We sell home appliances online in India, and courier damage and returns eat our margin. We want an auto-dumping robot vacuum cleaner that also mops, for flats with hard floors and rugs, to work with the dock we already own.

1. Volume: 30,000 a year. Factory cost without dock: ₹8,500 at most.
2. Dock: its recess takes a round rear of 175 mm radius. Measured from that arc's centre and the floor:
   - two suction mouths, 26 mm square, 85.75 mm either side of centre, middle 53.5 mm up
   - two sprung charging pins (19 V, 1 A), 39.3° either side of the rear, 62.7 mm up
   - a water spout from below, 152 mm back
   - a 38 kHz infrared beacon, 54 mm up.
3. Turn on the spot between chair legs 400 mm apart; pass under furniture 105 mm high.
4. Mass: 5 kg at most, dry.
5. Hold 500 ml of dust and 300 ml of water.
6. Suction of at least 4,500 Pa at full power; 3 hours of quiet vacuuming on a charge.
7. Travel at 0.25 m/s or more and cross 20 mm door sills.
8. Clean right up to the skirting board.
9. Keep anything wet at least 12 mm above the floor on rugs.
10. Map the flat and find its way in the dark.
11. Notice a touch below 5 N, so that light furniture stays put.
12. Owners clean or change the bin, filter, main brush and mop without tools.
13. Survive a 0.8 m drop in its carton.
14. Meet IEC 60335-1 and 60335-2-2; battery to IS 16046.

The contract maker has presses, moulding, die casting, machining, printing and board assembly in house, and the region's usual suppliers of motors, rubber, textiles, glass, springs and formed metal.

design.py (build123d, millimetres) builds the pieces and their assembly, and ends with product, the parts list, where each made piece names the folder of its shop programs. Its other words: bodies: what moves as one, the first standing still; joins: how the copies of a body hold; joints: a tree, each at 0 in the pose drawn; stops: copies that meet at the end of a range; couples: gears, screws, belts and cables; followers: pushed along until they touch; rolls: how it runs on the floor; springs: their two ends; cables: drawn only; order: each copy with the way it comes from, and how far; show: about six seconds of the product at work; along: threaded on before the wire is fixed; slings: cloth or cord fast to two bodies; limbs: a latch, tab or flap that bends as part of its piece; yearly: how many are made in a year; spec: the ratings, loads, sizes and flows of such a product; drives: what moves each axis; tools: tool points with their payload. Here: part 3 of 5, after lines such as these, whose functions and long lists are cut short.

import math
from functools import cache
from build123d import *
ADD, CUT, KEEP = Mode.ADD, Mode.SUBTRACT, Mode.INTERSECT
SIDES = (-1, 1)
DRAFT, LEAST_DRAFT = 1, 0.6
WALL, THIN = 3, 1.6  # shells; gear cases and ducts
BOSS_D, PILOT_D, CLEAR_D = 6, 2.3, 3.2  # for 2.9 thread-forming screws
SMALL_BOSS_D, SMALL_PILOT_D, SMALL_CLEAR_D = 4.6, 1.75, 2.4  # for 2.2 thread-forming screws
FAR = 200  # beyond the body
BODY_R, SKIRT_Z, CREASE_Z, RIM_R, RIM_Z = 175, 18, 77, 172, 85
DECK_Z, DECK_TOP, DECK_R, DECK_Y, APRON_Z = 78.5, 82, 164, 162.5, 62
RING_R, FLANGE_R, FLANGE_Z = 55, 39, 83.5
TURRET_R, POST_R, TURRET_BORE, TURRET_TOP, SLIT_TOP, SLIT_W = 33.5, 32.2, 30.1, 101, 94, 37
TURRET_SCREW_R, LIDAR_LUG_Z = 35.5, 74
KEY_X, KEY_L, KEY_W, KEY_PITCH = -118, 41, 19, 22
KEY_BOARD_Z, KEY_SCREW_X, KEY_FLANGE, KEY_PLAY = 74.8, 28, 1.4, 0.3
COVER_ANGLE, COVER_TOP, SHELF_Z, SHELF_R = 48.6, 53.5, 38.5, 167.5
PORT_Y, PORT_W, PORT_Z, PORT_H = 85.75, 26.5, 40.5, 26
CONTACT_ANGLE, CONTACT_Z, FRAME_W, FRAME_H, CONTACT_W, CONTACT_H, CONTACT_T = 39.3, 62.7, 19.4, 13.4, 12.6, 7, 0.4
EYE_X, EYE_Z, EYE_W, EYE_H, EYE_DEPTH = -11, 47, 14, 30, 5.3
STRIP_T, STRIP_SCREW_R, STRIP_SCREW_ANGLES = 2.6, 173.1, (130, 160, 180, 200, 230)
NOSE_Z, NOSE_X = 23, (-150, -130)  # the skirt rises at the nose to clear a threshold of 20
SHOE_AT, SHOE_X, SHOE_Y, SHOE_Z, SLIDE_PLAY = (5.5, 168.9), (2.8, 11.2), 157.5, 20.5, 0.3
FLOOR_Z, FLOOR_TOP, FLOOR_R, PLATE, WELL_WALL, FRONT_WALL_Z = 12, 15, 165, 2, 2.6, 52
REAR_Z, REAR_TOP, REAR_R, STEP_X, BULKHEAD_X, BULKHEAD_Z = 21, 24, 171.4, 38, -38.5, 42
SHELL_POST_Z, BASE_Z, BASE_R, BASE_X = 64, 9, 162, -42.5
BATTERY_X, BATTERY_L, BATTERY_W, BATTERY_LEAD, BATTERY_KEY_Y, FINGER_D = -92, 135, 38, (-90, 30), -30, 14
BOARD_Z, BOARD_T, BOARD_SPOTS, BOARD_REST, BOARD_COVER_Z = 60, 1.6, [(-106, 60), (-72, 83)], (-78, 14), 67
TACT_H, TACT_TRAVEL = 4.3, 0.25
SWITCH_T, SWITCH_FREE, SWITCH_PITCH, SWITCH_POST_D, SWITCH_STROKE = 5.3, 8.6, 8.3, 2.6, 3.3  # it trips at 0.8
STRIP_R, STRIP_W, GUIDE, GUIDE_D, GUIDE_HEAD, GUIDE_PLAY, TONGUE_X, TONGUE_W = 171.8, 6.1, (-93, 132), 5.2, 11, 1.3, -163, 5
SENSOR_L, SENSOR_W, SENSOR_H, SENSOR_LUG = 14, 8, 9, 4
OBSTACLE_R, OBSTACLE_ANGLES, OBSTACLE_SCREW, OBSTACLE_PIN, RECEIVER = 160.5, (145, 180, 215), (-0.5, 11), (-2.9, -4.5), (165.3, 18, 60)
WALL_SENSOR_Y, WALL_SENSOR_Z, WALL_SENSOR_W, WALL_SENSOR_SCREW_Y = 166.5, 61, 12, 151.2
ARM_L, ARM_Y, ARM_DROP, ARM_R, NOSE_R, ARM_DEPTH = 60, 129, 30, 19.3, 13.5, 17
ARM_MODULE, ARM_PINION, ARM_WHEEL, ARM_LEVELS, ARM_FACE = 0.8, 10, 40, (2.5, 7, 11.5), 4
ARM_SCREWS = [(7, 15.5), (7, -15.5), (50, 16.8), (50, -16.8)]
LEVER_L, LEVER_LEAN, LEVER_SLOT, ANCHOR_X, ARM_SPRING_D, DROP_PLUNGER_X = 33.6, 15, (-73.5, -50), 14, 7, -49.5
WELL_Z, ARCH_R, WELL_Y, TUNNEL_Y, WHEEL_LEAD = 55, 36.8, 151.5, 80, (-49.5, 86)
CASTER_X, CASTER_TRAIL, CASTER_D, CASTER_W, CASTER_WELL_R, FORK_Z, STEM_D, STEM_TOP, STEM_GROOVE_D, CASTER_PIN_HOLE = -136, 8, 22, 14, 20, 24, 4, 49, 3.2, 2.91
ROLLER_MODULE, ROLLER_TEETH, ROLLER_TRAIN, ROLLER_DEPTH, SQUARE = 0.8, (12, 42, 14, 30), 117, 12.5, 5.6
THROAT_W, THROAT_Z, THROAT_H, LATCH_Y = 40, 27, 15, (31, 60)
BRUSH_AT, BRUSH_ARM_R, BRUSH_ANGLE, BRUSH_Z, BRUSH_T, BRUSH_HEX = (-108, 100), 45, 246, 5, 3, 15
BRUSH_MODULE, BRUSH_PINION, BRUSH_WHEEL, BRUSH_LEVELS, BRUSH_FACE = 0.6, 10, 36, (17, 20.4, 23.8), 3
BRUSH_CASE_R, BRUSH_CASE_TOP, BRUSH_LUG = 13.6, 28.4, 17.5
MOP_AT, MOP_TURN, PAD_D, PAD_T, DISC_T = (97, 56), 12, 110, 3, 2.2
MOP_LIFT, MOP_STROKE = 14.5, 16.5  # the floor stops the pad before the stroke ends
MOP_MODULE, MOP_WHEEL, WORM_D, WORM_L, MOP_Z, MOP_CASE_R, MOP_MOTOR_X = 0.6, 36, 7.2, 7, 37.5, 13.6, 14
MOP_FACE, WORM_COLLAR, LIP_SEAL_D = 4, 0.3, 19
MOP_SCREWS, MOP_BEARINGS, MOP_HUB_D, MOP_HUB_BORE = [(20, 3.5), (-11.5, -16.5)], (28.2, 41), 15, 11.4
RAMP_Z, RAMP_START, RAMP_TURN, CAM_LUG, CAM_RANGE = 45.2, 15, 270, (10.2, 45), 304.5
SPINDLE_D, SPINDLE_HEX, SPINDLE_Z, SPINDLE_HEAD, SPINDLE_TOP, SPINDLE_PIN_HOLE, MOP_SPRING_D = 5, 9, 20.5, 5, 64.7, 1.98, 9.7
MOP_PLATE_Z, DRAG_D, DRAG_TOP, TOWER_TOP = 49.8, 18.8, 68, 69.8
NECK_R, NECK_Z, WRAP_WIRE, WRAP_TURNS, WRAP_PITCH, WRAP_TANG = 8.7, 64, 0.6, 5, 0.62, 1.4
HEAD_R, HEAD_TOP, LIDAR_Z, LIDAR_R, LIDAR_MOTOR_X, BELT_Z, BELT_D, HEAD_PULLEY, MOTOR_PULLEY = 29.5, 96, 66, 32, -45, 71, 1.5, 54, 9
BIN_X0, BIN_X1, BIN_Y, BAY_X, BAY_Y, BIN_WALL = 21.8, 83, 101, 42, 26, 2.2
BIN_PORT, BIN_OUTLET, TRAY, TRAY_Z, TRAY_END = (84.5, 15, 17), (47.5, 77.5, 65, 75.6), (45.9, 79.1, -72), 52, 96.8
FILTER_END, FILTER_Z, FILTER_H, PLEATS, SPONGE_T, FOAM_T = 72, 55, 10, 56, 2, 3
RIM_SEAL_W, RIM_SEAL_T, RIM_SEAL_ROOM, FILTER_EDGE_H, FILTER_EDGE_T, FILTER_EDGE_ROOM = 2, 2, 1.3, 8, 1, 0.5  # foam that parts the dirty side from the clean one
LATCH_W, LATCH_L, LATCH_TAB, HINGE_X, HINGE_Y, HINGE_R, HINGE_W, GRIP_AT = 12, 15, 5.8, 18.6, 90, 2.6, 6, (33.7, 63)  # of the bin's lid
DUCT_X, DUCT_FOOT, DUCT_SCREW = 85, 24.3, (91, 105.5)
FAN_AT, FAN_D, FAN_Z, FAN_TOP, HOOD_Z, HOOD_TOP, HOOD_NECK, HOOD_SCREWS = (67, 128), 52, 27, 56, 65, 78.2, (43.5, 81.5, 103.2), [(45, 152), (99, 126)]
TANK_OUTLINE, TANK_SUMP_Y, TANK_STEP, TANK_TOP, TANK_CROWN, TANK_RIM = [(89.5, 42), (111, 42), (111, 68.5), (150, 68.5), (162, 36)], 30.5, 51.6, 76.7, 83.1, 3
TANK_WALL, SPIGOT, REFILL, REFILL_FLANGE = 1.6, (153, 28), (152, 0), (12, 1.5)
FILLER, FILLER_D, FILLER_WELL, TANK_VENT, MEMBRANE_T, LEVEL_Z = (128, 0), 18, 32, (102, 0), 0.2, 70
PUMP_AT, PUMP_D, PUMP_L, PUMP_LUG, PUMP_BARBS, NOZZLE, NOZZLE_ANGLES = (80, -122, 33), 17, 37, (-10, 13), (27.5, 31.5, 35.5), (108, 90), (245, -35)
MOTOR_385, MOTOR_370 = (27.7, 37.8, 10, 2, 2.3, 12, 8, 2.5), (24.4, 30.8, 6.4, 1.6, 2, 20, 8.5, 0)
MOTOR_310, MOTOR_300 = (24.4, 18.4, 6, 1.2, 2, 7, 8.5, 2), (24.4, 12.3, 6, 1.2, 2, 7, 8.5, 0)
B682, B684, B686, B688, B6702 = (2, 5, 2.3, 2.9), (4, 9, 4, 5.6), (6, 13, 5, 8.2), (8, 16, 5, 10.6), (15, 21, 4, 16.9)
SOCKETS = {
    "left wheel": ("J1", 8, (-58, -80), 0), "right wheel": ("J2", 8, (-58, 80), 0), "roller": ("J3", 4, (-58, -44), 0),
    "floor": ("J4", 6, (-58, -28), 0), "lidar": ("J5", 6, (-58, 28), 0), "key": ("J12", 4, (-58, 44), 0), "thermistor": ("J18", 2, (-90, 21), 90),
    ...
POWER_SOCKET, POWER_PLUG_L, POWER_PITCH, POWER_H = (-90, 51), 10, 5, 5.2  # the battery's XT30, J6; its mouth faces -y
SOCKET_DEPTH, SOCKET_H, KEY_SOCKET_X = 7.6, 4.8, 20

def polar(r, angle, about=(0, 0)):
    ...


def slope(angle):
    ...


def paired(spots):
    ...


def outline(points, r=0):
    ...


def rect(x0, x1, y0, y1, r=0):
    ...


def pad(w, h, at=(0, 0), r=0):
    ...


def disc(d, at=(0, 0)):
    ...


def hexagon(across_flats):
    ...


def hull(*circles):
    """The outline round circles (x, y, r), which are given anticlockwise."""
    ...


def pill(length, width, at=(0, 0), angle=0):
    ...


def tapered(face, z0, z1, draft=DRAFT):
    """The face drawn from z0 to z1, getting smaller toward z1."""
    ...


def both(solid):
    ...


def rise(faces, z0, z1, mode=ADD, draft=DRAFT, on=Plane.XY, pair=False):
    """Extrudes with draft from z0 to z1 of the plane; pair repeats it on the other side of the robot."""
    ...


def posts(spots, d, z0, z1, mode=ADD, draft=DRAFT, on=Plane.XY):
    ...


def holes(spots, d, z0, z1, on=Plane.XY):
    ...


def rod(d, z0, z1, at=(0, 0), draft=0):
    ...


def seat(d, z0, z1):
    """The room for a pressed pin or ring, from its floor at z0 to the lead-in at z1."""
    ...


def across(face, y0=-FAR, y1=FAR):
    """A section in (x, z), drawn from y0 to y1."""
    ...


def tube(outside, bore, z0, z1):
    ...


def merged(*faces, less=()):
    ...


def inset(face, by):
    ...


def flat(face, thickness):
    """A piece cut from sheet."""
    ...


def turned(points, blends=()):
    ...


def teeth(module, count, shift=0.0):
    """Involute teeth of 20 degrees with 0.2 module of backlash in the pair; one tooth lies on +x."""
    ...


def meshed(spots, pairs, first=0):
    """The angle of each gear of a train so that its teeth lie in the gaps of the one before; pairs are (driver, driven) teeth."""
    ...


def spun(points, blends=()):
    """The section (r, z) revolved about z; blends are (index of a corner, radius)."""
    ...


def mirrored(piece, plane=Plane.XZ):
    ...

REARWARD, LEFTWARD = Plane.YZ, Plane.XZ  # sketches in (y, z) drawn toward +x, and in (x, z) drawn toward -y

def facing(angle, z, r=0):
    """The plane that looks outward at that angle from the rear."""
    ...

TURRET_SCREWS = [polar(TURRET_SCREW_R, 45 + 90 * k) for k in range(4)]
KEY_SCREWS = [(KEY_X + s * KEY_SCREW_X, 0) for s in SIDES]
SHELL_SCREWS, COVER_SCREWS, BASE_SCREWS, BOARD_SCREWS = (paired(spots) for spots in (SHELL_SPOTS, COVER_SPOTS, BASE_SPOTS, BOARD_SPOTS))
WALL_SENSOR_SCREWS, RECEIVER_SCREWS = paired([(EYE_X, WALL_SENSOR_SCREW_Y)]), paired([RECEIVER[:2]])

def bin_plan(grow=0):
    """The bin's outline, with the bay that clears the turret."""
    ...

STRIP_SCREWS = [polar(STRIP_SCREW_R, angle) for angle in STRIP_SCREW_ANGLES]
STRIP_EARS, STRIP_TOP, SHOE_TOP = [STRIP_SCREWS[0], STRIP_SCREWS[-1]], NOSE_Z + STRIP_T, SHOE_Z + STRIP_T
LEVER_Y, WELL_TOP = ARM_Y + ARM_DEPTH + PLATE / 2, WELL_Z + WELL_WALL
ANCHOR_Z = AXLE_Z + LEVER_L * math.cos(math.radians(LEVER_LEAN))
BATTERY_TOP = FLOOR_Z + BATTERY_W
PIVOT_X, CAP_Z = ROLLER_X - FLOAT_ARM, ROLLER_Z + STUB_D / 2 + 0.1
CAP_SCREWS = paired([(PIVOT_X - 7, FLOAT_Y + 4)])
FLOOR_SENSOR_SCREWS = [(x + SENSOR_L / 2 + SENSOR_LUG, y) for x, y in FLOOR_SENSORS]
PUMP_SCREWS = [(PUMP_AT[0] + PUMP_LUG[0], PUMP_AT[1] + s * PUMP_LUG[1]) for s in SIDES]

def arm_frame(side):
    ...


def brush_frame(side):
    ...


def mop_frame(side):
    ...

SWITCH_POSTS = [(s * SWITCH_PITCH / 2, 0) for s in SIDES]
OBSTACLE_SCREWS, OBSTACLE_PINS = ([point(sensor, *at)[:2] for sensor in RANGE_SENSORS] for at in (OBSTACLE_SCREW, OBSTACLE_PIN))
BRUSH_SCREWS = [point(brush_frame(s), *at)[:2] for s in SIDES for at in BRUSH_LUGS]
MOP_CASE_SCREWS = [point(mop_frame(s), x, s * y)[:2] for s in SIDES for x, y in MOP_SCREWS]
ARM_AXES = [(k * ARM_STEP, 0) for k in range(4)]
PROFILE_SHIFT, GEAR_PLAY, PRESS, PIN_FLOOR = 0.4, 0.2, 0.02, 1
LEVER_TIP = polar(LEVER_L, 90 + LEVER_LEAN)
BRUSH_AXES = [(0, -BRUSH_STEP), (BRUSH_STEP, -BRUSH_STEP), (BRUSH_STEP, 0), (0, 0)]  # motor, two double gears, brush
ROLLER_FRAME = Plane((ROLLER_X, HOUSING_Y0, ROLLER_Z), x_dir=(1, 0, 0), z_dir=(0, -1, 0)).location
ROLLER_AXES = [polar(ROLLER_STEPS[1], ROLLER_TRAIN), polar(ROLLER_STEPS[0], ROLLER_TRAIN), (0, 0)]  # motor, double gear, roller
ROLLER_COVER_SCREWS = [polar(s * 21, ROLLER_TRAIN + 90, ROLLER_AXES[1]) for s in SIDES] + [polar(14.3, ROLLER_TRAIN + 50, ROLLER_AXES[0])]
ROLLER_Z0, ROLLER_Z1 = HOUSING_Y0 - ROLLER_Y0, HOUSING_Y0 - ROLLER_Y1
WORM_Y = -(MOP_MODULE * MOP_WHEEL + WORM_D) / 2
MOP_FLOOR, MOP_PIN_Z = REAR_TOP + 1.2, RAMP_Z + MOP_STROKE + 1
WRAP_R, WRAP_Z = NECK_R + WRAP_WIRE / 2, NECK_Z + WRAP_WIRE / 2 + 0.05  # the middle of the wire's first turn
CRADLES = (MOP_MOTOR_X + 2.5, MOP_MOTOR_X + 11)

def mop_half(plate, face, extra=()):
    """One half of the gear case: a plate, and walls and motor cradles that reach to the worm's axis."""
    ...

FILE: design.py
@cache
def make_right_mop_case():
    tail, tags = MOP_MOTOR_X + MOTOR_370[1], MOTOR_370[0] / 3
    with BuildPart() as case:
        mop_half(REAR_TOP, MOP_FLOOR, [rect(CRADLES[1], tail + 2.4, WORM_Y - tags - 2, WORM_Y + tags + 2, 0.5)])
        add([rod(2 * MOP_CASE_R - 2.4, MOP_FLOOR, MOP_BEARINGS[0] + B6702[2], draft=LEAST_DRAFT), tapered(rect(tail, tail + 2, WORM_Y - tags - 1.4, WORM_Y + tags + 1.4), MOP_FLOOR, MOP_Z - 1.35, LEAST_DRAFT)])
        rise(pad(6, 2 * tags - 2.8, (tail, WORM_Y)), MOP_Z, MOP_Z - 6, CUT)  # leaves a post under each terminal: the motor can't turn
        add([seat(B6702[1] - 0.04, MOP_BEARINGS[0], MOP_BEARINGS[0] + B6702[2]), seat(LIP_SEAL_D - 0.04, MOP_FLOOR, MOP_BEARINGS[0]), rod(MOP_HUB_D + 1, REAR_TOP, MOP_FLOOR), *[rod(BOSS_D + 0.5, REAR_TOP, MOP_Z, at, LEAST_DRAFT) for at in MOP_SCREWS]], mode=CUT)
    return case.part


def make_left_mop_case():
    return mirrored(make_right_mop_case())


@cache
def make_right_mop_cover():
    top, mouth, bore = MOP_PLATE_Z + THIN, MOP_BEARINGS[1], DRAG_D / 2 + 0.25
    with BuildPart() as cover:
        mop_half(top, MOP_PLATE_Z)
        add([rod(2 * MOP_CASE_R - 2.4, MOP_PLATE_Z, mouth, draft=LEAST_DRAFT), rod(2 * bore + 3.8, top, TOWER_TOP, draft=LEAST_DRAFT)])
        add([seat(B6702[1] - 0.04, mouth + B6702[2], mouth), rod(2 * bore + 0.6, mouth + B6702[2], DRAG_TOP + 0.2, draft=0.7), rod(6.1, DRAG_TOP, TOWER_TOP),
             rod(2 * WRAP_WIRE, DRAG_TOP + 0.2, TOWER_TOP, (-WRAP_R, 0.1 - WRAP_TANG)),
             *[cut for at in MOP_SCREWS for cut in (rod(6.4, top, MOP_Z + 1.8, at, LEAST_DRAFT), rod(CLEAR_D, MOP_Z, MOP_Z + 2, at))]], mode=CUT)
    return cover.part


def make_left_mop_cover():
    return mirrored(make_right_mop_cover())


def sector(a0, a1, r=20):
    return outline([(0, 0), *[polar(r, a0 + (a1 - a0) * k / 4) for k in range(5)]])


@cache
def mop_hub():
    """Journals, the spindle's guide, and the ramp on which the spindle's pin climbs."""
    r, bore, land = MOP_HUB_D / 2 + 0.02, MOP_HUB_BORE / 2, RAMP_Z + MOP_STROKE
    low, high, foot = MOP_BEARINGS[0] + B6702[2], MOP_BEARINGS[1], SPINDLE_Z + SPINDLE_HEAD
    guide, crown = SPINDLE_D / 2 + 0.08, MOP_BEARINGS[1] + B6702[2]
    start = -RAMP_START - RAMP_TURN
    helix = lambda radius: Rot(0, 0, start) * Edge.make_helix(MOP_STROKE * 360 / RAMP_TURN, MOP_STROKE, radius, (0, 0, RAMP_Z))
    with BuildPart() as gear:
        add(spun([(bore, foot + 0.3), (r - 0.4, foot + 0.3), (r, foot + 0.9), (r, low), (r + 0.7, low), (r + 0.9, MOP_Z - 2), (r + 0.7, high), (r + 0.02, high), (r - 0.025, crown), (r - 0.1, crown + 0.1), (r - 0.3, land + 2.9), (bore + 0.25, land + 2.9), (bore, MOP_Z + 1.5),
                  (3.9, MOP_Z + 1.5), (3.8, crown - 1.7), (guide, crown - 1.7), (guide, foot + 2.5), (3.7, foot + 2.5), (3.85, MOP_Z - 0.5), (bore - 0.15, MOP_Z - 0.5)]))
        add(Solid.extrude(Face.make_surface_from_curves(helix(bore - 1), helix(r + 1)), (0, 0, 30)), mode=CUT)
        rise(sector(-RAMP_START - 1, CAM_LUG[0]), land, land + 5, CUT, 0)
        rise(sector(CAM_LUG[1], 360 + start + 0.5), RAMP_Z + 0.04, land + 5, CUT, -LEAST_DRAFT)
    return gear.part


def mop_gear(hub):
    """The hub with its worm wheel, whose teeth slant to the right by the worm's lead angle. Mesh, ramp and guide are greased."""
    twist = math.degrees(MOP_FACE * MOP_MODULE / WORM_D / (MOP_MODULE * MOP_WHEEL / 2))
    rim = merged(teeth(MOP_MODULE, MOP_WHEEL), less=[disc(MOP_HUB_D)])
    with BuildPart() as gear:
        add(hub)
        add(spot((0, 0), MOP_Z - MOP_FACE / 2, -twist / 2) * Solid.extrude_linear_with_rotation(rim, (0, 0, 0), (0, 0, MOP_FACE), twist))
    return gear.part


def make_right_mop_gear():
    return mop_gear(mop_hub())


def make_left_mop_gear():
    return mop_gear(mirrored(mop_hub()))


def make_drag_sleeve():
    """The pin slides in its slot; the wrap spring on its neck holds it while the gear turns backward."""
    r, foot, roof = DRAG_D / 2, MOP_BEARINGS[1] + B6702[2], SPINDLE_TOP + 0.3
    with BuildPart() as sleeve:
        add(spun([(7.85, foot), (r + 0.2, foot), (r - 0.02, NECK_Z), (NECK_R, NECK_Z), (NECK_R, DRAG_TOP - 0.3), (NECK_R - 0.3, DRAG_TOP), (NECK_R - 1.4, DRAG_TOP), (NECK_R - 1.4, roof + 1.5),
                  (3, roof + 1.5), (3, roof), (7.63, roof)]))
        add(sleeve_slot(), mode=CUT)
    return sleeve.part


@cache
def make_right_wrap_spring():
    """Right-hand coils, drawn as a ring, and the tang that stands in the tower's roof. It grips one way and slips with 14 N mm the other."""
    top = WRAP_Z + WRAP_TURNS * WRAP_PITCH
    bend = Edge.make_tangent_arc((-WRAP_R, 0, top), (0, -1, 0), (-WRAP_R, -WRAP_TANG, top + WRAP_TANG))
    with BuildPart() as spring:
        with BuildSketch(Plane(bend @ 0, z_dir=bend % 0)):
            Circle(WRAP_WIRE / 2 - 0.02)
        sweep(path=Wire([bend, Edge.make_line(bend @ 1, bend @ 1 + Vector(0, 0, WRAP_TANG))]))
        add(tube(2 * WRAP_R + WRAP_WIRE, 2 * NECK_R, WRAP_Z - WRAP_WIRE / 2, top + WRAP_WIRE / 2))
    return spring.part


def make_left_wrap_spring():
    return mirrored(make_right_wrap_spring())


def sleeve_slot():
    return tapered(rect(6.5, 40, -1.1, 1.1), 0, MOP_PIN_Z + 1.3, 0)


def spindle_shank():
    r = SPINDLE_D / 2
    return [(r, SPINDLE_Z + SPINDLE_HEAD), (r, SPINDLE_TOP - 0.4), (r - 0.4, SPINDLE_TOP), (0, SPINDLE_TOP)]


def make_spindle():
    with BuildPart() as spindle:
        add(spun([(0, SPINDLE_Z + SPINDLE_HEAD), *spindle_shank()]))
        rise(hexagon(SPINDLE_HEX), SPINDLE_Z, SPINDLE_Z + SPINDLE_HEAD, draft=0)
        holes([(0, MOP_PIN_Z)], SPINDLE_PIN_HOLE, -5, 5, REARWARD)
    return spindle.part


def make_mop_disc():
    z0, top = MOP_LIFT + PAD_T, SPINDLE_Z + SPINDLE_HEAD - 0.1
    with BuildPart() as mop:
        posts([(0, 0)], PAD_D - 2, z0, z0 + DISC_T, draft=0)
        add([rod(13.6, z0 + DISC_T, top, draft=DRAFT), rod(10, z0, SPINDLE_Z - 4.3, draft=DRAFT)])
        rise([pill(18, 6, polar(35, 45 * k), 45 * k + 90) for k in range(8)], z0, z0 + DISC_T, CUT, 0)  # the water's way to the pad
        rise(hexagon(SPINDLE_HEX + 0.15), SPINDLE_Z, top, CUT, 0)
        holes([(0, 0)], 6.1, SPINDLE_Z - 3, SPINDLE_Z)
    return mop.part


def make_mop_pad():
    return flat(merged(disc(PAD_D), less=[disc(16)]), PAD_T)


# ---------------------------------------------------------------- air and water

BIN_TOP = DECK_TOP - BIN_WALL
BIN_LEAN, FLAP_T, INLET_FLAP_T = slope(LEAST_DRAFT), 1, 0.5


def on_bin_wall(x, y, z, way, narrowing):
    """On a leaning wall of the bin, looking toward way; narrowing is the side to which the wall leans lower down."""
    return Plane((x + narrowing * (BIN_TOP - z) * BIN_LEAN, y, z), x_dir=(0, 1, 0), z_dir=(way, 0, way * narrowing * BIN_LEAN)).location


def knuckle(side, y):
    """One of a hinge's knuckles: the barrel with that side view, from y outward; it has draft from the bin's rim."""
    plan = rect(0, BAY_X, y, y + HINGE_W)
    return across(merged(disc(2 * HINGE_R, (HINGE_X, BIN_TOP)), side)) & (tapered(plan, BIN_TOP, RIM_Z) + tapered(plan, BIN_TOP, APRON_Z))


def hinge_bores(d):
    return both(across(disc(d, (HINGE_X, BIN_TOP)), HINGE_Y - HINGE_W - 1, FAR))


def bin_openings():
    """The inlet, the two emptying ports and the outlet to the fan, each with the way that its slide draws."""
    (y, wide, high), (x0, x1, z0, z1) = BIN_PORT, BIN_OUTLET
    inlet = REARWARD.location * tapered(pad(THROAT_W - 2, THROAT_H - 1, (0, THROAT_Z + THROAT_H / 2 + 1), 2), -20, BAY_X + 4, 0)
    ports = [REARWARD.location * tapered(pad(wide, high, (s * y, PORT_Z + PORT_H / 2), 2), BIN_X1 - 4, 130, 0) for s in SIDES]
    seats = [on_bin_wall(BIN_X1 - FLAP_T, s * y, PORT_Z + PORT_H / 2, 1, -1) * tapered(pad(wide + 4.4, high + 5.4, r=1), 0, 40, 0) for s in SIDES]  # the robot's suction draws the flaps onto them
    return [(inlet, "-X"), *[(port + seat, "+X") for port, seat in zip(ports, seats)], (LEFTWARD.location * tapered(rect(x0, x1, z0, z1, 1.5), -150, 3.5 - BIN_Y, 0), "+Y")]


@cache
def make_bin():
    floor = REAR_TOP + BIN_WALL
    with BuildPart() as dust_bin:
        rise(bin_plan(), BIN_TOP, REAR_TOP, draft=LEAST_DRAFT)
        chamfer(dust_bin.edges().group_by(Axis.Z)[0], 1.2)  # leads it past the gaskets
        rise(rect(BIN_X1 - 1, BIN_X1 + 0.85, -LATCH_W / 2, LATCH_W / 2), BIN_TOP, BIN_TOP - LATCH_L, draft=LEAST_DRAFT)  # the latch's rib
        add(both(knuckle(outline([(HINGE_X, BIN_TOP), (BIN_X0 + 1, BIN_TOP), (BIN_X0 + 1, BIN_TOP - 7), (HINGE_X - 1.6, BIN_TOP - 1.8)]), HINGE_Y - HINGE_W)))
        rise(inset(bin_plan(), BIN_WALL), BIN_TOP, floor, CUT, LEAST_DRAFT)
        ledges = [rect(BIN_X1 - 7, BIN_X1 - 1, y - 0.8, y + 0.8) for y in (-60, 0, 60)] + [rect(BAY_X + 1, BAY_X + 7, s * 22.7, s * 24.3) for s in SIDES]
        rise(ledges, floor, TRAY_Z, draft=LEAST_DRAFT)
        rise(rect(BIN_X1 - 8, BIN_X1 - 1, TRAY[2] - 1.6, TRAY[2] + 0.4), floor, TRAY_Z + 8, draft=LEAST_DRAFT)  # stops the tray
        add([opening for opening, _ in bin_openings()] + hinge_bores(2 - PRESS), mode=CUT)
    return dust_bin.part


BARB_Z = BIN_TOP - LATCH_L - 0.2


def over_latch(*side):
    """A side view (x from the bin's rear wall, z), as wide as the latch."""
    return across(outline([(BIN_X1 + x, z) for x, z in side])) & tapered(rect(0, FAR, -LATCH_W / 2, LATCH_W / 2), BIN_TOP, BARB_Z - 8, LEAST_DRAFT)


def make_bin_lid():
    """Hinged at the front; a thumb under the tab lifts the one latch off its rib with 6 N. The skirts hold the filter down."""
    grips = lambda grow: [pad(14.5 + 2 * grow, 20 + 2 * grow, at, 4 + grow) for at in paired([GRIP_AT])]
    frame = filter_plan().bounding_box()
    x0, x1, y0 = frame.min.X, frame.max.X, frame.min.Y
    with BuildPart() as lid:
        rise(merged(bin_plan(), rect(BIN_X1 - 2, BIN_X1 + 2.45, -LATCH_W / 2 - 2, LATCH_W / 2 + 2, 0.5)), BIN_TOP, DECK_TOP, draft=0)
        rise(inset(bin_plan(), BIN_WALL + 0.3), BIN_TOP, BIN_TOP - 3, draft=LEAST_DRAFT)
        rise([inset(bin_plan(), BIN_WALL + 1.55), rect(TRAY[0] - 2.5, FAR, TRAY_END - 1.5, FAR)], BIN_TOP - 3, BIN_TOP, CUT, 0)
        rise(grips(THIN), BIN_TOP, BIN_TOP - 11)
        rise(grips(0), DECK_TOP, BIN_TOP - 11 + THIN, CUT)
        rise(merged(rect(x0, x0 + THIN, y0, FILTER_END), rect(x0, x1 - 2.2, y0, y0 + THIN)), BIN_TOP, FILTER_Z + FILTER_H, draft=LEAST_DRAFT)
        rise(rect(x1 - THIN, x1, y0, TRAY_END - 1.5), BIN_TOP, BIN_TOP - 3, draft=LEAST_DRAFT)
        add(both(knuckle(rect(HINGE_X, BIN_X0 + 1, BIN_TOP, DECK_TOP), HINGE_Y + 0.4)))
        add(hinge_bores(2.2), mode=CUT)
        rise(rect(BIN_X1 - 1.1, BIN_X1 + 1.05, -LATCH_W / 2, LATCH_W / 2), BIN_TOP, DECK_TOP, CUT, 0)
        add(over_latch((1.05, BIN_TOP), (2.45, BIN_TOP), (2.62, BARB_Z - 1), (LATCH_TAB, BARB_Z - 5), (LATCH_TAB, BARB_Z - 6.2), (LATCH_TAB - 1.2, BARB_Z - 6.2), (0.1, BARB_Z - 0.6), (0.1, BARB_Z), (0.88, BARB_Z)))
    return lid.part


TRAY_TOP = BIN_TOP - RIM_SEAL_ROOM


def tray_body(less, end=TRAY_END):
    """Deep round the filter, and shallow on to the outlet, where it passes over the emptying port."""
    x0, x1, y0 = TRAY[0] + less, TRAY[1] - less, TRAY[2] + less
    deep = tapered(rect(x0, x1, y0, FILTER_END + THIN + 0.35 - less), TRAY_TOP, TRAY_Z + less, LEAST_DRAFT)
    return deep + tapered(rect(x0, x1, 0, end), TRAY_TOP, BIN_OUTLET[2] - THIN + less, LEAST_DRAFT)


def make_filter_tray():
    """Its slotted floor is the coarse screen; its open end lies on the filter seal."""
    x0, x1, y0 = TRAY
    with BuildPart() as tray:
        add(tray_body(0))
        add(tray_body(THIN, FAR), mode=CUT)
        rise([rect(x0 + 4, x1 - 4, y0 + 4 + 5 * k, y0 + 7 + 5 * k) for k in range(28)], TRAY_Z, TRAY_Z + THIN, CUT, 0)
    return tray.part


def filter_plan():
    return rect(TRAY[0] + THIN + 0.35, TRAY[1] - THIN - 0.35, TRAY[2] + THIN + 0.35, FILTER_END)


def make_filter_sponge():
    return flat(filter_plan(), SPONGE_T)


def make_filter_seal():
    """A U round the outlet, inside the bin; y counts up from the bin's rim."""
    x0, x1, _ = TRAY
    return flat(merged(rect(x0 - 1.5, x1 + 0.8, BIN_OUTLET[2] - 4 - BIN_TOP, 0, 1), less=[rect(*BIN_OUTLET[:2], BIN_OUTLET[2] - BIN_TOP, 5, 1)]), FOAM_T)


def make_rim_seal():
    """A U under the bin's lid, on the tray's rim. Half-closed EPDM foam of 4 kPa, so that the latch shuts it with 2 N."""
    (x0, x1, y0), end = TRAY, BIN_Y - BIN_WALL - FOAM_T
    plan = lambda less, y1: rect(x0 - 0.1 + less, x1 + 0.1 - less, y0 - 0.1 + less, y1)
    return flat(merged(plan(0, end), less=[plan(RIM_SEAL_W, FAR)]), RIM_SEAL_T)


def make_filter_edge():
    """The foam band round the filter's frame, which presses on the tray's walls."""
    return flat(merged(inset(filter_plan(), FILTER_EDGE_ROOM - FILTER_EDGE_T), less=[inset(filter_plan(), FILTER_EDGE_ROOM)]), FILTER_EDGE_H)


def make_pleated_filter():
    """270 cm2 of paper."""
    frame = inset(filter_plan(), FILTER_EDGE_ROOM)
    size = frame.bounding_box()
    step = (size.size.Y - 2) / PLEATS
    crests = [(size.min.Y + 1 + k * step / 2, (FILTER_H - 1) * (k % 2)) for k in range(2 * PLEATS + 1)]
    with BuildPart() as pack:
        rise(frame, 0, FILTER_H, draft=0)
        rise(inset(frame, 1), 0, FILTER_H, CUT, 0)
        rise(outline(crests + [(y, z + 1) for y, z in crests[::-1]]), size.min.X + 0.5, size.max.X - 0.5, draft=0, on=REARWARD)
    return pack.part


def make_inlet_flap():
    return flat(pad(THROAT_W + 2, THROAT_H + 3, r=1), INLET_FLAP_T)


def make_port_flap():
    return flat(pad(BIN_PORT[1] + 4, BIN_PORT[2] + 5, r=1), FLAP_T)


def make_port_gasket():
    return flat(merged(pad(BIN_PORT[1] + 12, BIN_PORT[2] + 13, r=2), less=[pad(BIN_PORT[1] + 5, BIN_PORT[2] + 6, r=1)]), FOAM_T)


def make_outlet_gasket():
    x0, x1, z0, z1 = BIN_OUTLET
    return flat(merged(rect(x0 - 4, x1 + 4, FAN_TOP - 1.5, HOOD_TOP, 1), less=[rect(x0, x1, z0, z1, 1)]), FOAM_T)


DUCT_FRAME = Pos(DUCT_X, 0, 0) * REARWARD.location


def duct_slot():
    return tapered(pad(CLEAR_D + 0.15, 3, (DUCT_SCREW[1], SHELF_Z + 1)), 0, DUCT_SCREW[0] - DUCT_X + CLEAR_D / 2, LEAST_DRAFT)


@cache
def make_right_duct():
    """Lies along z from its flange at the bin; x and y are the robot's y and z."""
    length, y0, y1 = 68, PORT_Y - PORT_W / 2, PORT_Y + PORT_W / 2
    with BuildPart() as duct:
        rise(rect(y0 - 2, y1 + 2, PORT_Z - 2, PORT_Z + PORT_H + 2, 1.5), 0, length, draft=LEAST_DRAFT)
        rise(rect(y0 - 1, y1 + 1, DUCT_FOOT, PORT_Z), 0, THIN, draft=0)
        rise(rect(y1 + 1, DUCT_SCREW[1] + 3.5, SHELF_Z - 0.03, PORT_Z + 0.05), 0, DUCT_SCREW[0] - DUCT_X + 6, draft=LEAST_DRAFT)
        rise(rect(y0, y1, PORT_Z, PORT_Z + PORT_H, 1), length, THIN, CUT, LEAST_DRAFT)
        rise(pad(BIN_PORT[1] + 5, BIN_PORT[2] + 6, (BIN_PORT[0], PORT_Z + PORT_H / 2), 1), 0, THIN, CUT, 0)
        add(duct_slot(), mode=CUT)
        add(DUCT_FRAME.inverse() * Rot(0, 0, 180) * rod(2 * SHELF_R - 0.4, 0, RIM_Z), mode=KEEP)
    return duct.part


def make_left_duct():
    return mirrored(make_right_duct(), Plane.YZ)

def hood_plan(less=0):
    (x0, x1, y0), (x, y) = HOOD_NECK, FAN_AT
    return hull((x0 + 2, y0 + 2, 2 - less), (x1 - 2, y0 + 2, 2 - less), (x, y + 0.5, FAN_D / 2 - 3.5 - less))


def make_fan_hood():
    roof, (x0, x1, *_) = HOOD_TOP - THIN, BIN_OUTLET
    with BuildPart() as hood:
        rise(merged(hood_plan(), *[hull((*at, 4.7), (*FAN_AT, 12)) for at in HOOD_SCREWS]), HOOD_TOP, roof, draft=0)
        rise([hood_plan(), *[disc(9.4, at) for at in HOOD_SCREWS]], roof, HOOD_Z, draft=LEAST_DRAFT)
        rise([hood_plan(THIN), rect(x0, x1, BIN_Y, HOOD_NECK[2] + 4)], HOOD_Z, roof - 1, CUT, LEAST_DRAFT)
        rise(hood_plan(THIN + 0.2), roof - 1, roof, CUT, 0)
        posts(HOOD_SCREWS, 6.4, HOOD_TOP, HOOD_Z + 1.8, CUT, LEAST_DRAFT)
        holes(HOOD_SCREWS, CLEAR_D, HOOD_Z, HOOD_Z + 2)
    return hood.part


def make_fan_seal():
    return flat(merged(hood_plan(), less=[disc(30, FAN_AT)]), HOOD_Z - FAN_TOP + 1)


def make_fan_cushion():
    return flat(merged(disc(FAN_D - 4), less=[disc(34)]), 4)


def tank_plan(less=0):
    return inset(outline([(x, -y) for x, y in TANK_OUTLINE] + TANK_OUTLINE[::-1], 5), less)


def tank_crown(grow=0):
    """The part of the tank's lid that stands through the deck."""
    half = [(x + dx * TANK_RIM, y - TANK_RIM) for (x, y), dx in zip(TANK_OUTLINE, (1, 1, 1))] + [(135, TANK_OUTLINE[2][1] - TANK_RIM), (149, 22)]
    return inset(outline([(x, -y) for x, y in half] + half[::-1], 3), -grow)


def tank_body(less):
    sump = rect(TANK_OUTLINE[0][0] + less, TANK_OUTLINE[-1][0] - less, less - TANK_SUMP_Y, TANK_SUMP_Y - less, 5 - less)
    return tapered(tank_plan(less), TANK_TOP, TANK_STEP + less, LEAST_DRAFT) + tapered(sump, TANK_TOP, REAR_TOP + less, LEAST_DRAFT)


@cache
def make_tank():
    with BuildPart() as tank:
        add([tank_body(0), LEFTWARD.location * rod(3.2, TANK_SUMP_Y - 1.5, TANK_SUMP_Y + 5, SPIGOT, DRAFT)])
        add([tank_body(TANK_WALL), LEFTWARD.location * rod(1.2, TANK_SUMP_Y - 4, TANK_SUMP_Y + 5, SPIGOT), rod(7.6, REAR_TOP, REAR_TOP + TANK_WALL, REFILL)], mode=CUT)
    return tank.part


FILLER_Z = TANK_CROWN - PLATE  # the floor of the well in which the bung lies


def make_tank_lid():
    top = TANK_CROWN
    with BuildPart() as lid:
        rise(tank_plan(), TANK_TOP, DECK_Z, draft=0)
        rise(tank_crown(), DECK_Z, top)
        rise(tank_plan(TANK_WALL + 0.02), TANK_TOP, TANK_TOP - 1.5)  # the weld's tongue
        rise(tank_plan(TANK_WALL + 1.3), TANK_TOP - 1.5, TANK_TOP, CUT)
        rise(tank_crown(-PLATE), TANK_TOP, top - PLATE, CUT)
        posts([FILLER], FILLER_WELL + 2 * PLATE, top - PLATE, FILLER_Z - PLATE)
        posts([FILLER], FILLER_WELL, top, FILLER_Z, CUT)
        holes([FILLER], FILLER_D, TANK_TOP, top)  # to fill, rinse and drain it by hand
        holes([TANK_VENT], 3, TANK_TOP, top)  # a membrane behind it passes air, but no water
    return lid.part




def screw(d, length, head_d, head_h, point_l=0.0, flange_d=0):
    tip = [(d / 10, -length), (d / 2, point_l - length)] if point_l else [(d / 2 - 0.25, -length), (d / 2, 0.25 - length)]
    rim = [(flange_d / 2, 0), (flange_d / 2, 0.6), (head_d / 2, 0.6)] if flange_d else [(head_d / 2, 0)]
    with BuildPart() as piece:
        add(spun([(0, -length), *tip, (d / 2, 0), *rim, (head_d / 2, head_h / 2), (head_d / 3, head_h), (0, head_h)]))
        rise([pad(0.55 * head_d, 0.13 * head_d), pad(0.13 * head_d, 0.55 * head_d)], head_h / 2, head_h, CUT, 0)
    return piece.part


def make_tapping_screw():
    return screw(2.9, 9.5, 5.5, 2.4, 2.3)


def make_small_tapping_screw():
    return screw(2.2, 6.5, 4.2, 1.8, 1.8)


def make_guide_screw():
    return screw(2.9, 8, 5.5, 2.4, 2, GUIDE_HEAD)


def make_weight_screw():
    return screw(2.9, 22, 5.5, 2.4, 2.3)


def make_dowel(d=3, length=18):
    return turned([(0, 0), (0.4 * d, 0), (d / 2, d / 10), (d / 2, length - d / 10), (0.4 * d, length), (0, length)])


def make_clip(groove=5, outside=11, thickness=0.7):
    """DIN 6799; it opens toward +x."""
    return flat(merged(disc(outside), less=[disc(groove), outline([(0, -0.41 * groove), (outside, -0.5 * groove), (outside, 0.5 * groove), (0, 0.41 * groove)])]), thickness)


def make_inner_ring(size=B686):
    bore, _, width, ring = size
    return turned([(bore / 2, 0), (ring / 2, 0), (ring / 2, width), (bore / 2, width)])


def make_outer_ring(size=B686):
    _, outside, width, ring = size
    r, land, shield = outside / 2, outside / 2 - (outside - ring) / 5.5, ring / 2 + 0.02
    return turned([(shield, 0.3), (land, 0.3), (land, 0), (r, 0), (r, width), (land, width), (land, width - 0.3), (shield, width - 0.3)])


def make_magnet():
    return turned([(0, 0), (2.85, 0), (3, 0.2), (3, 2.8), (2.85, 3), (0, 3)])


def make_coil(outer=7, wire=1.0, length=60):
    return turned([(outer / 2 - wire, 0), (outer / 2, 0), (outer / 2, length), (outer / 2 - wire, length)])


def tag_length(size):
    return 5 if size[0] > 25 else 2.5


def make_motor(size=MOTOR_385):
    """Its front lies on z = 0, the can below; screws and terminals lie along x."""
    d, length, boss_d, boss_h, shaft_d, _, offset, thread = size
    r, cap = d / 2, 0.85 * length
    with BuildPart() as motor:
        add(spun([(0, -length - 2), (boss_d / 2, -length - 2), (boss_d / 2, -length), (r - 0.5, -length), (r - 0.5, -cap), (r, -cap), (r, 0), (boss_d / 2, 0), (boss_d / 2, boss_h), (0, boss_h)], [(6, 0.9)]))
        rise([pad(0.4, d / 10, (s * d / 3, 0)) for s in SIDES], -length, -length - tag_length(size), draft=0)
        holes([(0, 0)], shaft_d + 0.04, -length - 2, boss_h)
        if thread:
            holes([(s * offset, 0) for s in SIDES], thread, -6, 0)
    return motor.part


def make_motor_shaft(size=MOTOR_385, tail=2):
    r, z0, z1 = size[4] / 2, -size[1] - tail, size[5]
    return turned([(0, z0), (r, z0), (r, z1 - 0.2), (r - 0.2, z1), (0, z1)])


def make_encoder_board():
    z = -MOTOR_385[1] - 4
    with BuildPart() as board:
        rise(merged(disc(26), less=[disc(4), *[pad(0.4, MOTOR_385[0] / 10, (s * MOTOR_385[0] / 3, 0)) for s in SIDES]]), z, z + 1.2, draft=0)
        rise([pad(3, 4, polar(8.5, angle)) for angle in (45, 135)] + [pad(10, 4, (0, -9))], z, z - 3, draft=0)  # Hall sensors and socket
    return board.part


def make_encoder_magnet():
    z = -MOTOR_385[1] - 4.6
    return turned([(MOTOR_385[4] / 2 - 0.01, z - 2.5), (5.5, z - 2.5), (5.5, z), (MOTOR_385[4] / 2 - 0.01, z)])


def make_worm():
    """One start, right hand; on +x a crest lies in the middle of its length. Its collar bears on the inner ring of its bearing."""
    lead, r = math.pi * MOP_MODULE, WORM_D / 2
    tip, root, flank = r + MOP_MODULE, r - 1.25 * MOP_MODULE, slope(20)
    width = lambda radius: lead / 4 + (radius - r) * flank
    groove = Plane.XZ.location * outline([(root, -width(root)), (tip + 0.1, -width(tip + 0.1)), (tip + 0.1, width(tip + 0.1)), (root, width(root))])
    turn = Solid.sweep(groove, Wire([Edge.make_helix(lead, lead, r)]), is_frenet=True)
    with BuildPart() as worm:
        add(Rot(0, 0, 90) * tube(2 * tip, MOTOR_370[4] - 0.02, -WORM_L / 2, WORM_L / 2))
        for k in range(-4, 3):
            add(Pos(0, 0, (k + 0.5) * lead) * turn, mode=CUT)
        add(Rot(0, 0, 90) * tube(B682[3], MOTOR_370[4] - 0.02, WORM_L / 2, WORM_L / 2 + WORM_COLLAR))
    return worm.part


def make_lip_seal():
    r = LIP_SEAL_D / 2
    return turned([(r - 0.8, 0), (r, 0), (r, 2.8), (MOP_HUB_D / 2 + 1.1, 2.8), (MOP_HUB_D / 2 - 0.05, 2), (MOP_HUB_D / 2 - 0.05, 1.5), (r - 0.8, 2)])


def make_lift_sensor():
    with BuildPart() as sensor:
        add([rod(6, -THIN, 0), tapered(rect(-4, 6, -4, 4, 1), 0, 2.4, 0)])
    return sensor.part


def make_switch_case():
    """Sealed long-stroke microswitch 13.3 x 6.5 x 5.3 on its side, its two posts below; the plunger points to +y."""
    with BuildPart() as case:
        rise([rect(-6.65, 6.65, -1.5, 5, 0.4)], 0, SWITCH_T, draft=0)
        rise([pad(0.5, 3.5, (x, -3.25)) for x in (-5.08, 0, 5.08)], SWITCH_T / 2 - 0.6, SWITCH_T / 2 + 0.6, draft=0)
        posts(SWITCH_POSTS, SWITCH_POST_D, 0, -1.5, draft=0)
        holes([(0, SWITCH_T / 2)], 1.7, -5, -3.8 + SWITCH_STROKE, LEFTWARD)
    return case.part


def make_switch_plunger():
    with BuildPart() as plunger:
        posts([(0, SWITCH_T / 2)], 1.6, -SWITCH_FREE, -3.8, draft=0, on=LEFTWARD)
        fillet(plunger.edges().group_by(Axis.Y)[-1], 0.3)
    return plunger.part


def make_tact_case():
    with BuildPart() as case:
        rise(pad(6, 6), 0, 3.5, draft=0)
        holes([(0, 0)], 3.6, 2.5 - TACT_TRAVEL, 3.5)
    return case.part


def make_tact_button():
    return turned([(0, 2.5), (1.75, 2.5), (1.75, TACT_H), (0, TACT_H)])


def make_socket(ways=6):
    """JST PH, side entry, with its keyed plug in it; the mouth is at the origin and faces +x."""
    width = 2 * ways + 1.9
    with BuildPart() as socket:
        rise(rect(-SOCKET_DEPTH, 0, -width / 2, width / 2), 0, SOCKET_H, draft=0)
        rise(rect(0, 2, 0.6 - width / 2, width / 2 - 0.6), 0.5, SOCKET_H - 0.3, draft=0)
        rise(pad(5, max(width - 6, 1.6), (-2.5, 0)), SOCKET_H - 0.6, SOCKET_H, CUT, 0)
    return socket.part


def make_power_socket():
    """XT30, side entry, with its keyed plug in it; the mouth is at the origin and faces +x."""
    with BuildPart() as socket:
        rise(rect(-13, 0, -5.1, 5.1), 0, POWER_H, draft=0)
        rise(rect(0, POWER_PLUG_L, -4.9, 4.9), 0.2, POWER_H - 0.2, draft=0)
    return socket.part


def make_floor_sensor():
    with BuildPart() as sensor:
        rise(pad(SENSOR_L, SENSOR_W, r=0.8), 0, SENSOR_H, draft=0)
        rise(merged(rect(0, SENSOR_L / 2 + SENSOR_LUG + 3, -3, 3, 1.5), less=[disc(SMALL_CLEAR_D, (SENSOR_L / 2 + SENSOR_LUG, 0))]), SENSOR_H - THIN, SENSOR_H, draft=0)
        holes([(s * 3.3, 0) for s in SIDES], 4.5, 0, 1)
    return sensor.part


def make_range_sensor():
    """Looks toward -x; a screw and a pin of the front wall set its aim."""
    with BuildPart() as sensor:
        rise(pad(SENSOR_W, SENSOR_L, r=0.8), 0, SENSOR_H, draft=0)
        rise(merged(rect(-3.5, 2.5, 0, OBSTACLE_SCREW[1] + 3, 1.5), less=[disc(SMALL_CLEAR_D, OBSTACLE_SCREW)]), 0, THIN, draft=0)
        holes([OBSTACLE_PIN], 1.7, 0, 2.2)
        holes([(s * 3.3, SENSOR_H / 2 + 1) for s in SIDES], 4.5, -SENSOR_W / 2, 1 - SENSOR_W / 2, REARWARD)
    return sensor.part


def make_wall_sensor():
    """Hangs from its screw at the origin and looks toward +x; its back lies on the wheel well, which sets its aim."""
    back, face, eye = WELL_Y + WELL_WALL - 0.2 - WALL_SENSOR_SCREW_Y, WALL_SENSOR_Y - WALL_SENSOR_SCREW_Y, EYE_Z - WALL_SENSOR_Z
    with BuildPart() as sensor:
        rise(rect(back, face, -WALL_SENSOR_W / 2, WALL_SENSOR_W / 2, 0.5), eye - 8, THIN, draft=0)
        rise(merged(rect(-2.5, face - 1, -3, 3, 1.5), less=[disc(SMALL_CLEAR_D)]), 0, THIN, draft=0)
        holes([(0, eye + s * 4) for s in SIDES], 5, face - 1, face, REARWARD)
    return sensor.part


def make_level_sensor():
    with BuildPart() as sensor:
        rise(pad(14, 8, r=1), 0, 2.4, draft=0)
    return sensor.part


def make_dock_receiver():
    half = RECEIVER[1]
    with BuildPart() as receiver:
        rise(merged(pad(6, 2 * half + 6, r=2), less=[disc(SMALL_CLEAR_D, (0, s * half)) for s in SIDES]), -THIN, 0, draft=0)
        rise(rect(-2.5, 1.5, 4 - half, half - 4), -11, -THIN, draft=0)
        posts([(y, -6) for y in (-9, 0, 9)], 5, 1.5, 3.5, draft=10, on=REARWARD)
    return receiver.part


def make_battery():
    """Eight 18650 cells, two by two by two, in a sleeve. The lug is its key, and a finger's hold."""
    with BuildPart() as pack:
        rise(pad(BATTERY_W, BATTERY_W, (0, BATTERY_W / 2), 9), -BATTERY_L / 2, BATTERY_L / 2, draft=0, on=LEFTWARD)
        fillet(pack.faces().filter_by(Axis.Y).edges(), 1.5)
        rise(pad(5, 6, (-BATTERY_W / 2, BATTERY_KEY_Y), 1), 9, 11, draft=0)
    return pack.part


def make_battery_connector():
    """Hangs through the roof of the battery's well; z = 0 is that roof's top."""
    with BuildPart() as block:
        rise(pad(22, 12, r=1), 0, 1.2, draft=0)
        rise(pad(17.7, 7.7, r=2), 0, -2, draft=0)
        posts([(x, 0) for x in (-5, 0, 5)], 2.4, -2, -WELL_WALL - 0.2, draft=0)
    return block.part


def make_speaker():
    with BuildPart() as speaker:
        rise(rect(-14, 14, 0, 13, 1), -7, 0, draft=0)
        rise(pill(24, 9, (0, 6.5)), -1, 0, CUT, 0)
    return speaker.part


def make_pump():
    """Lies along x with its head at the origin; one inlet between two outlets."""
    with BuildPart() as pump:
        rise([pad(PUMP_D, PUMP_D, r=3)], -15, 0, draft=0, on=REARWARD)
        posts([(0, 0)], PUMP_D - 1.5, -PUMP_L, -15, draft=0, on=REARWARD)
        posts([(0, z - PUMP_AT[2]) for z in PUMP_BARBS], 2.4, 0, 5, draft=0, on=REARWARD)
        rise(merged(pad(7, 2 * PUMP_LUG[1] + 7, (PUMP_LUG[0], 0), 3), less=[disc(CLEAR_D, (PUMP_LUG[0], s * PUMP_LUG[1])) for s in SIDES]), -1, 1, draft=0)
    return pump.part


def make_nozzle():
    z = PUMP_BARBS[0] - REAR_TOP
    with BuildPart() as nozzle:
        add([rod(4, -WALL, 0), rod(6, 0, z + 1.8), REARWARD.location * rod(2.4, 0, 7, (0, z))])
        add([rod(1.2, -WALL, z + 0.8), REARWARD.location * rod(1, 0, 7, (0, z))], mode=CUT)
    return nozzle.part


def make_refill_valve():
    """Its flange is clamped between tank and chassis, and its bead lies inside the tank."""
    r, low, floor = REFILL_FLANGE[0] / 2, -REFILL_FLANGE[1], TANK_WALL + 0.1
    return turned([(2.5, low), (r, low), (r, 0), (4, 0), (4, floor), (4.5, floor), (4, 4), (0.6, 10), (0, 10), (0, 9), (2.5, 4)])


def make_bung():
    r = FILLER_D / 2 + 0.15
    with BuildPart() as bung:
        add(spun([(0, 0), (r - 1.6, 0), (r - 1.6, -4.5), (r - 0.4, -4.5), (r + 0.4, -PLATE - 0.1), (r, -PLATE - 0.1), (r, 0), (r + 2, 0), (r + 2, THIN), (0, THIN)]))
        rise(rect(0, r + 5, -4, 4, 2), THIN / 2, THIN, draft=0)  # its tab
    return bung.part


def make_vent_membrane():
    return flat(disc(10), MEMBRANE_T)


def make_fan_case():
    """Volute with its inlet on top and its outlet toward +y; the motor fills its lower half."""
    r, floor = FAN_D / 2, FAN_TOP - 15
    with BuildPart() as case:
        add(spun([(0, FAN_Z - 2), (16.5, FAN_Z - 2), (16.5, FAN_Z), (r - 1, FAN_Z), (r, FAN_Z + 8), (r, FAN_TOP - 1), (14.8, FAN_TOP - 1), (14.8, FAN_TOP + 2), (0, FAN_TOP + 2)]))
        rise(Pos(-FAN_AT[0], -FAN_AT[1]) * hood_plan(), FAN_TOP - 1.5, FAN_TOP, draft=0)
        add([rod(2 * r - 3, floor, FAN_TOP - 2.5), rod(26, floor, FAN_TOP + 2), rod(3.1, floor - 8, floor), tapered(rect(-20, 8, 0, FAN_D), floor, FAN_TOP - 4, 0)], mode=CUT)
    return case.part


def make_fan_impeller():
    floor, r = FAN_TOP - 14.5, FAN_D / 2 - 3.5
    with BuildPart() as impeller:
        add(spun([(0, floor - 8), (1.5, floor - 8), (1.5, floor), (r, floor), (r, floor + 1), (6, floor + 1.5), (2, floor + 7), (0, floor + 7)]))
        rise([Rot(0, 0, 40 * k) * outline([(9, 0), (9, 0.9), (16, 6.6), (18.3, 12), (19, 11.4), (16.6, 5.8)]) for k in range(9)], floor + 0.5, FAN_TOP - 3.5, draft=0)
    return impeller.part


def make_lidar_base():
    plan = lambda less: hull((0, 0, LIDAR_R - less), (LIDAR_MOTOR_X, 0, 12.5 - less))
    with BuildPart() as base:
        rise(plan(0), LIDAR_Z, LIDAR_LUG_Z, draft=0)
        rise([hull((*at, 3.6), (at[0] * 0.8, at[1] * 0.8, 4.5)) for at in TURRET_SCREWS], LIDAR_LUG_Z - PLATE, LIDAR_LUG_Z, draft=0)
        rise(plan(1.5), LIDAR_Z + 1.5, LIDAR_LUG_Z, CUT, 0)
        add([rod(B6702[0], LIDAR_Z, BELT_Z + 2), rod(B6702[3], LIDAR_Z, BELT_Z - 2)])
        add([rod(MOTOR_300[2] + 0.1, LIDAR_Z, LIDAR_Z + 2, (LIDAR_MOTOR_X, 0)), *[rod(CLEAR_D, LIDAR_Z, LIDAR_LUG_Z, at) for at in TURRET_SCREWS]], mode=CUT)
        rise(rect(-24, -16, 12, 24), LIDAR_Z - 4, LIDAR_Z, draft=0)  # its socket
    return base.part


def belt_groove(pitch_d):
    with BuildPart() as groove:
        with Locations((0, 0, BELT_Z)):
            Torus(pitch_d / 2, BELT_D / 2 + 0.02)
    return groove.part


def make_lidar_head():
    r, eye = HEAD_PULLEY / 2, (FLANGE_Z + SLIT_TOP) / 2
    with BuildPart() as head:
        add(spun([(B6702[1] / 2, BELT_Z - 2), (r + 0.2, BELT_Z - 2), (r + 0.2, LIDAR_LUG_Z + 0.5), (HEAD_R, LIDAR_LUG_Z + 0.5), (HEAD_R, HEAD_TOP), (0, HEAD_TOP), (0, BELT_Z + 2.5), (9.7, BELT_Z + 2.5), (9.7, BELT_Z + 2), (B6702[1] / 2, BELT_Z + 2)], [(4, 1.5)]))
        add(belt_groove(HEAD_PULLEY), mode=CUT)
        rise([disc(7, (-15, eye)), pill(14, 8, (12, eye))], -HEAD_R - 1, -16, CUT, 0, REARWARD)  # laser and receiving lens
    return head.part


def make_lidar_pulley():
    with BuildPart() as pulley:
        add(tube(MOTOR_PULLEY + 0.4, MOTOR_300[4], BELT_Z - 2, BELT_Z + 2))
        add(belt_groove(MOTOR_PULLEY), mode=CUT)
    return pulley.part


def make_lidar_belt():
    path = Pos(0, 0, BELT_Z) * hull((0, 0, HEAD_PULLEY / 2), (LIDAR_MOTOR_X, 0, MOTOR_PULLEY / 2)).outer_wire()
    with BuildPart() as belt:
        with BuildSketch(Plane(path @ 0, z_dir=path % 0)):
            Circle(BELT_D / 2)
        sweep(path=path)
    return belt.part


# ---------------------------------------------------------------- places

NAMES = ("left", "right")
OVER, QUARTER = Rot(180, 0, 0), Rot(0, 0, 90)


def spot(at, z=0, angle=0):
    return Location((*at, z), angle)


def from_above(spots, z, frame=Location()):
    return [frame * spot(at, z) for at in spots]


def from_below(spots, z, frame=Location()):
    return [place * OVER for place in from_above(spots, z, frame)]


def by_side(name, places):
    """Splits places that list the left side first."""
    half = len(places) // 2
    return {f"left {name}": places[:half], f"right {name}": places[half:]}


def listed(groups):
    return [place for places in groups.values() for place in places]


ARMS, BRUSH_CASES, MOPS = ([frame(s) for s in SIDES] for frame in (arm_frame, brush_frame, mop_frame))
ARM_PHASES = meshed(ARM_AXES, [(ARM_PINION, ARM_WHEEL)] * 3)
BRUSH_PHASES = [meshed(BRUSH_AXES[::-1], [(BRUSH_WHEEL, BRUSH_PINION)] * 3, angle)[::-1] for angle in (BRUSH_ANGLE - 90, -BRUSH_ANGLE)]
ROLLER_PHASES = meshed(ROLLER_AXES[::-1], [ROLLER_TEETH[:1:-1], ROLLER_TEETH[1::-1]])[::-1]
BRUSHES = [case * Rot(0, 0, phases[3]) for case, phases in zip(BRUSH_CASES, BRUSH_PHASES)]
BRUSH_MOTORS = [case * spot(BRUSH_AXES[0], BRUSH_CASE_TOP + THIN) * OVER * QUARTER for case in BRUSH_CASES]
MOP_MOTORS = [mop * Plane((MOP_MOTOR_X, s * WORM_Y, MOP_Z), x_dir=(0, s, 0), z_dir=(-1, 0, 0)).location for mop, s in zip(MOPS, SIDES)]
MOP_PINS = [mop * Pos(-SPINDLE_D / 2, 0, MOP_PIN_Z) * REARWARD.location for mop in MOPS]
ROLLER_MOTOR = ROLLER_FRAME * spot(ROLLER_AXES[0], 0, ROLLER_TRAIN + 90)
ROLLER, IDLE_END = ROLLER_FRAME * Pos(0, 0, (ROLLER_Z0 + ROLLER_Z1) / 2), ROLLER_FRAME * Pos(0, 0, ROLLER_Z1)
CASTER, CASTER_AXLE = Pos(CASTER_X, 0), Pos(CASTER_X + CASTER_TRAIL, 0, CASTER_D / 2) * LEFTWARD.location
CONTACTS = [facing(s * CONTACT_ANGLE, CONTACT_Z, BODY_R).location for s in SIDES]
NOZZLES = [spot(at, REAR_TOP, angle) for at, angle in zip(paired([NOZZLE]), NOZZLE_ANGLES)]
TACTS = [Pos(KEY_X + s * KEY_PITCH / 2, 0, KEY_BOARD_Z + BOARD_T) for s in SIDES]
WALL_SENSORS = [spot(at, WALL_SENSOR_Z, 90 * s) for at, s in zip(WALL_SENSOR_SCREWS, SIDES)]
SHOES = [spot((SHOE_AT[0], -SHOE_AT[1]), SHOE_TOP) * OVER, spot(SHOE_AT, SHOE_Z)]
TANK_CORNERS = [Vector(*corner, LEVEL_Z) for corner in TANK_OUTLINE[-2:]]
LEVEL_SENSOR = Plane((TANK_CORNERS[0] + TANK_CORNERS[1]) / 2, x_dir=TANK_CORNERS[0] - TANK_CORNERS[1], z_dir=(TANK_CORNERS[0] - TANK_CORNERS[1]).cross(Vector(0, 0, 1))).location
POWER_PLACE = spot(POWER_SOCKET, BOARD_Z + BOARD_T, -90)
PORT_MIDDLE, THROAT_MIDDLE, STRIP_MIDDLE = PORT_Z + PORT_H / 2, THROAT_Z + THROAT_H / 2, NOSE_Z + STRIP_T / 2
FLAPS = [on_bin_wall(BAY_X + BIN_WALL, 0, THROAT_MIDDLE + 1, 1, 1), *[on_bin_wall(BIN_X1 - FLAP_T, s * BIN_PORT[0], PORT_MIDDLE, 1, -1) for s in SIDES]]
CONNECTOR_Z = BATTERY_TOP + 0.2 + WELL_WALL
COIL_X = LEVER_TIP[0] - ARM_L + 3.2  # where the arm spring's coils begin
ARM_SPRING_L, MOP_SPRING_Z, MOP_SPRING_L = ANCHOR_X - BOSS_D / 2 - 0.05 - COIL_X, SPINDLE_Z + SPINDLE_HEAD, MOP_Z - 0.5 - SPINDLE_Z - SPINDLE_HEAD
ARM_SPRING_WIRE, MOP_SPRING_WIRE, BUMPER_SPRING_WIRE = 0.9, 0.7, 0.35

SCREWS = {
    "shell": from_below(SHELL_SCREWS, SHELL_POST_Z - PLATE), "base": from_below(BASE_SCREWS, FLOOR_Z + 1.2), "turret": from_below(TURRET_SCREWS, LIDAR_LUG_Z - PLATE),
    "rear cover": from_above(COVER_SCREWS, PORT_Z), "ducts": from_above(paired([DUCT_SCREW]), PORT_Z), "hood": from_above(HOOD_SCREWS, HOOD_Z + 1.8),
    "brushes": from_above(BRUSH_SCREWS, BRUSH_CASE_TOP + THIN), "mops": from_above(MOP_CASE_SCREWS, MOP_Z + 1.8), "pump": from_above(PUMP_SCREWS, PUMP_AT[2] + 1),
    "board": from_above(BOARD_SCREWS, BOARD_Z + BOARD_T + PLATE), "caps": from_above(CAP_SCREWS, CAP_Z + WALL), "anchors": from_above(paired([(ANCHOR_X, LEVER_Y)]), ANCHOR_Z + 0.6),
}
SMALL_SCREWS = {
    **by_side("arm", [place for arm in ARMS for place in from_above(ARM_SCREWS, ARM_DEPTH + PLATE, arm)]), **by_side("brush", [brush * Pos(0, 0, BRUSH_Z) * OVER for brush in BRUSHES]),
    "deck": from_above(ROLLER_COVER_SCREWS, ROLLER_DEPTH + THIN, ROLLER_FRAME), "bumper": from_below(STRIP_SCREWS, NOSE_Z) + from_below(paired([SHOE_AT]), SHOE_Z), "key board": from_below(KEY_SCREWS, KEY_BOARD_Z),
    "floor sensors": from_above(FLOOR_SENSOR_SCREWS, FLOOR_Z + SENSOR_H), "receiver": from_below(RECEIVER_SCREWS, RECEIVER[2] - THIN),
    "range sensors": from_above(OBSTACLE_SCREWS, FRONT_WALL_Z + THIN) + from_above(WALL_SENSOR_SCREWS, WALL_SENSOR_Z + THIN),
}
MOTOR_SCREWS = [motor * Pos(s * MOTOR_385[6], 0, PLATE) for motor in (ARMS[0] * QUARTER, ARMS[1] * QUARTER, ROLLER_MOTOR) for s in SIDES]  # all motors' screws have thread lock
SOCKET_PLACES = {name: spot(at, BOARD_Z + BOARD_T, angle) for name, (_, _, at, angle) in SOCKETS.items()} | {"key board": Pos(KEY_X + KEY_SOCKET_X, 0, KEY_BOARD_Z) * OVER}
SOCKET_WAYS = {name: ways for name, (_, ways, *_) in SOCKETS.items()} | {"key board": 4}


def sockets(ways):
    socket = make_socket(ways)
    return [place * socket for name, place in SOCKET_PLACES.items() if SOCKET_WAYS[name] == ways]


def each(places, piece):
    return [place * piece for place in places]


def make_arm_spring():
    # Its hooks, in the lever's eye and under the anchor screw, aren't drawn
    return make_coil(ARM_SPRING_D, ARM_SPRING_WIRE, ARM_SPRING_L)


def make_mop_spring():
    return make_coil(MOP_SPRING_D, MOP_SPRING_WIRE, MOP_SPRING_L)
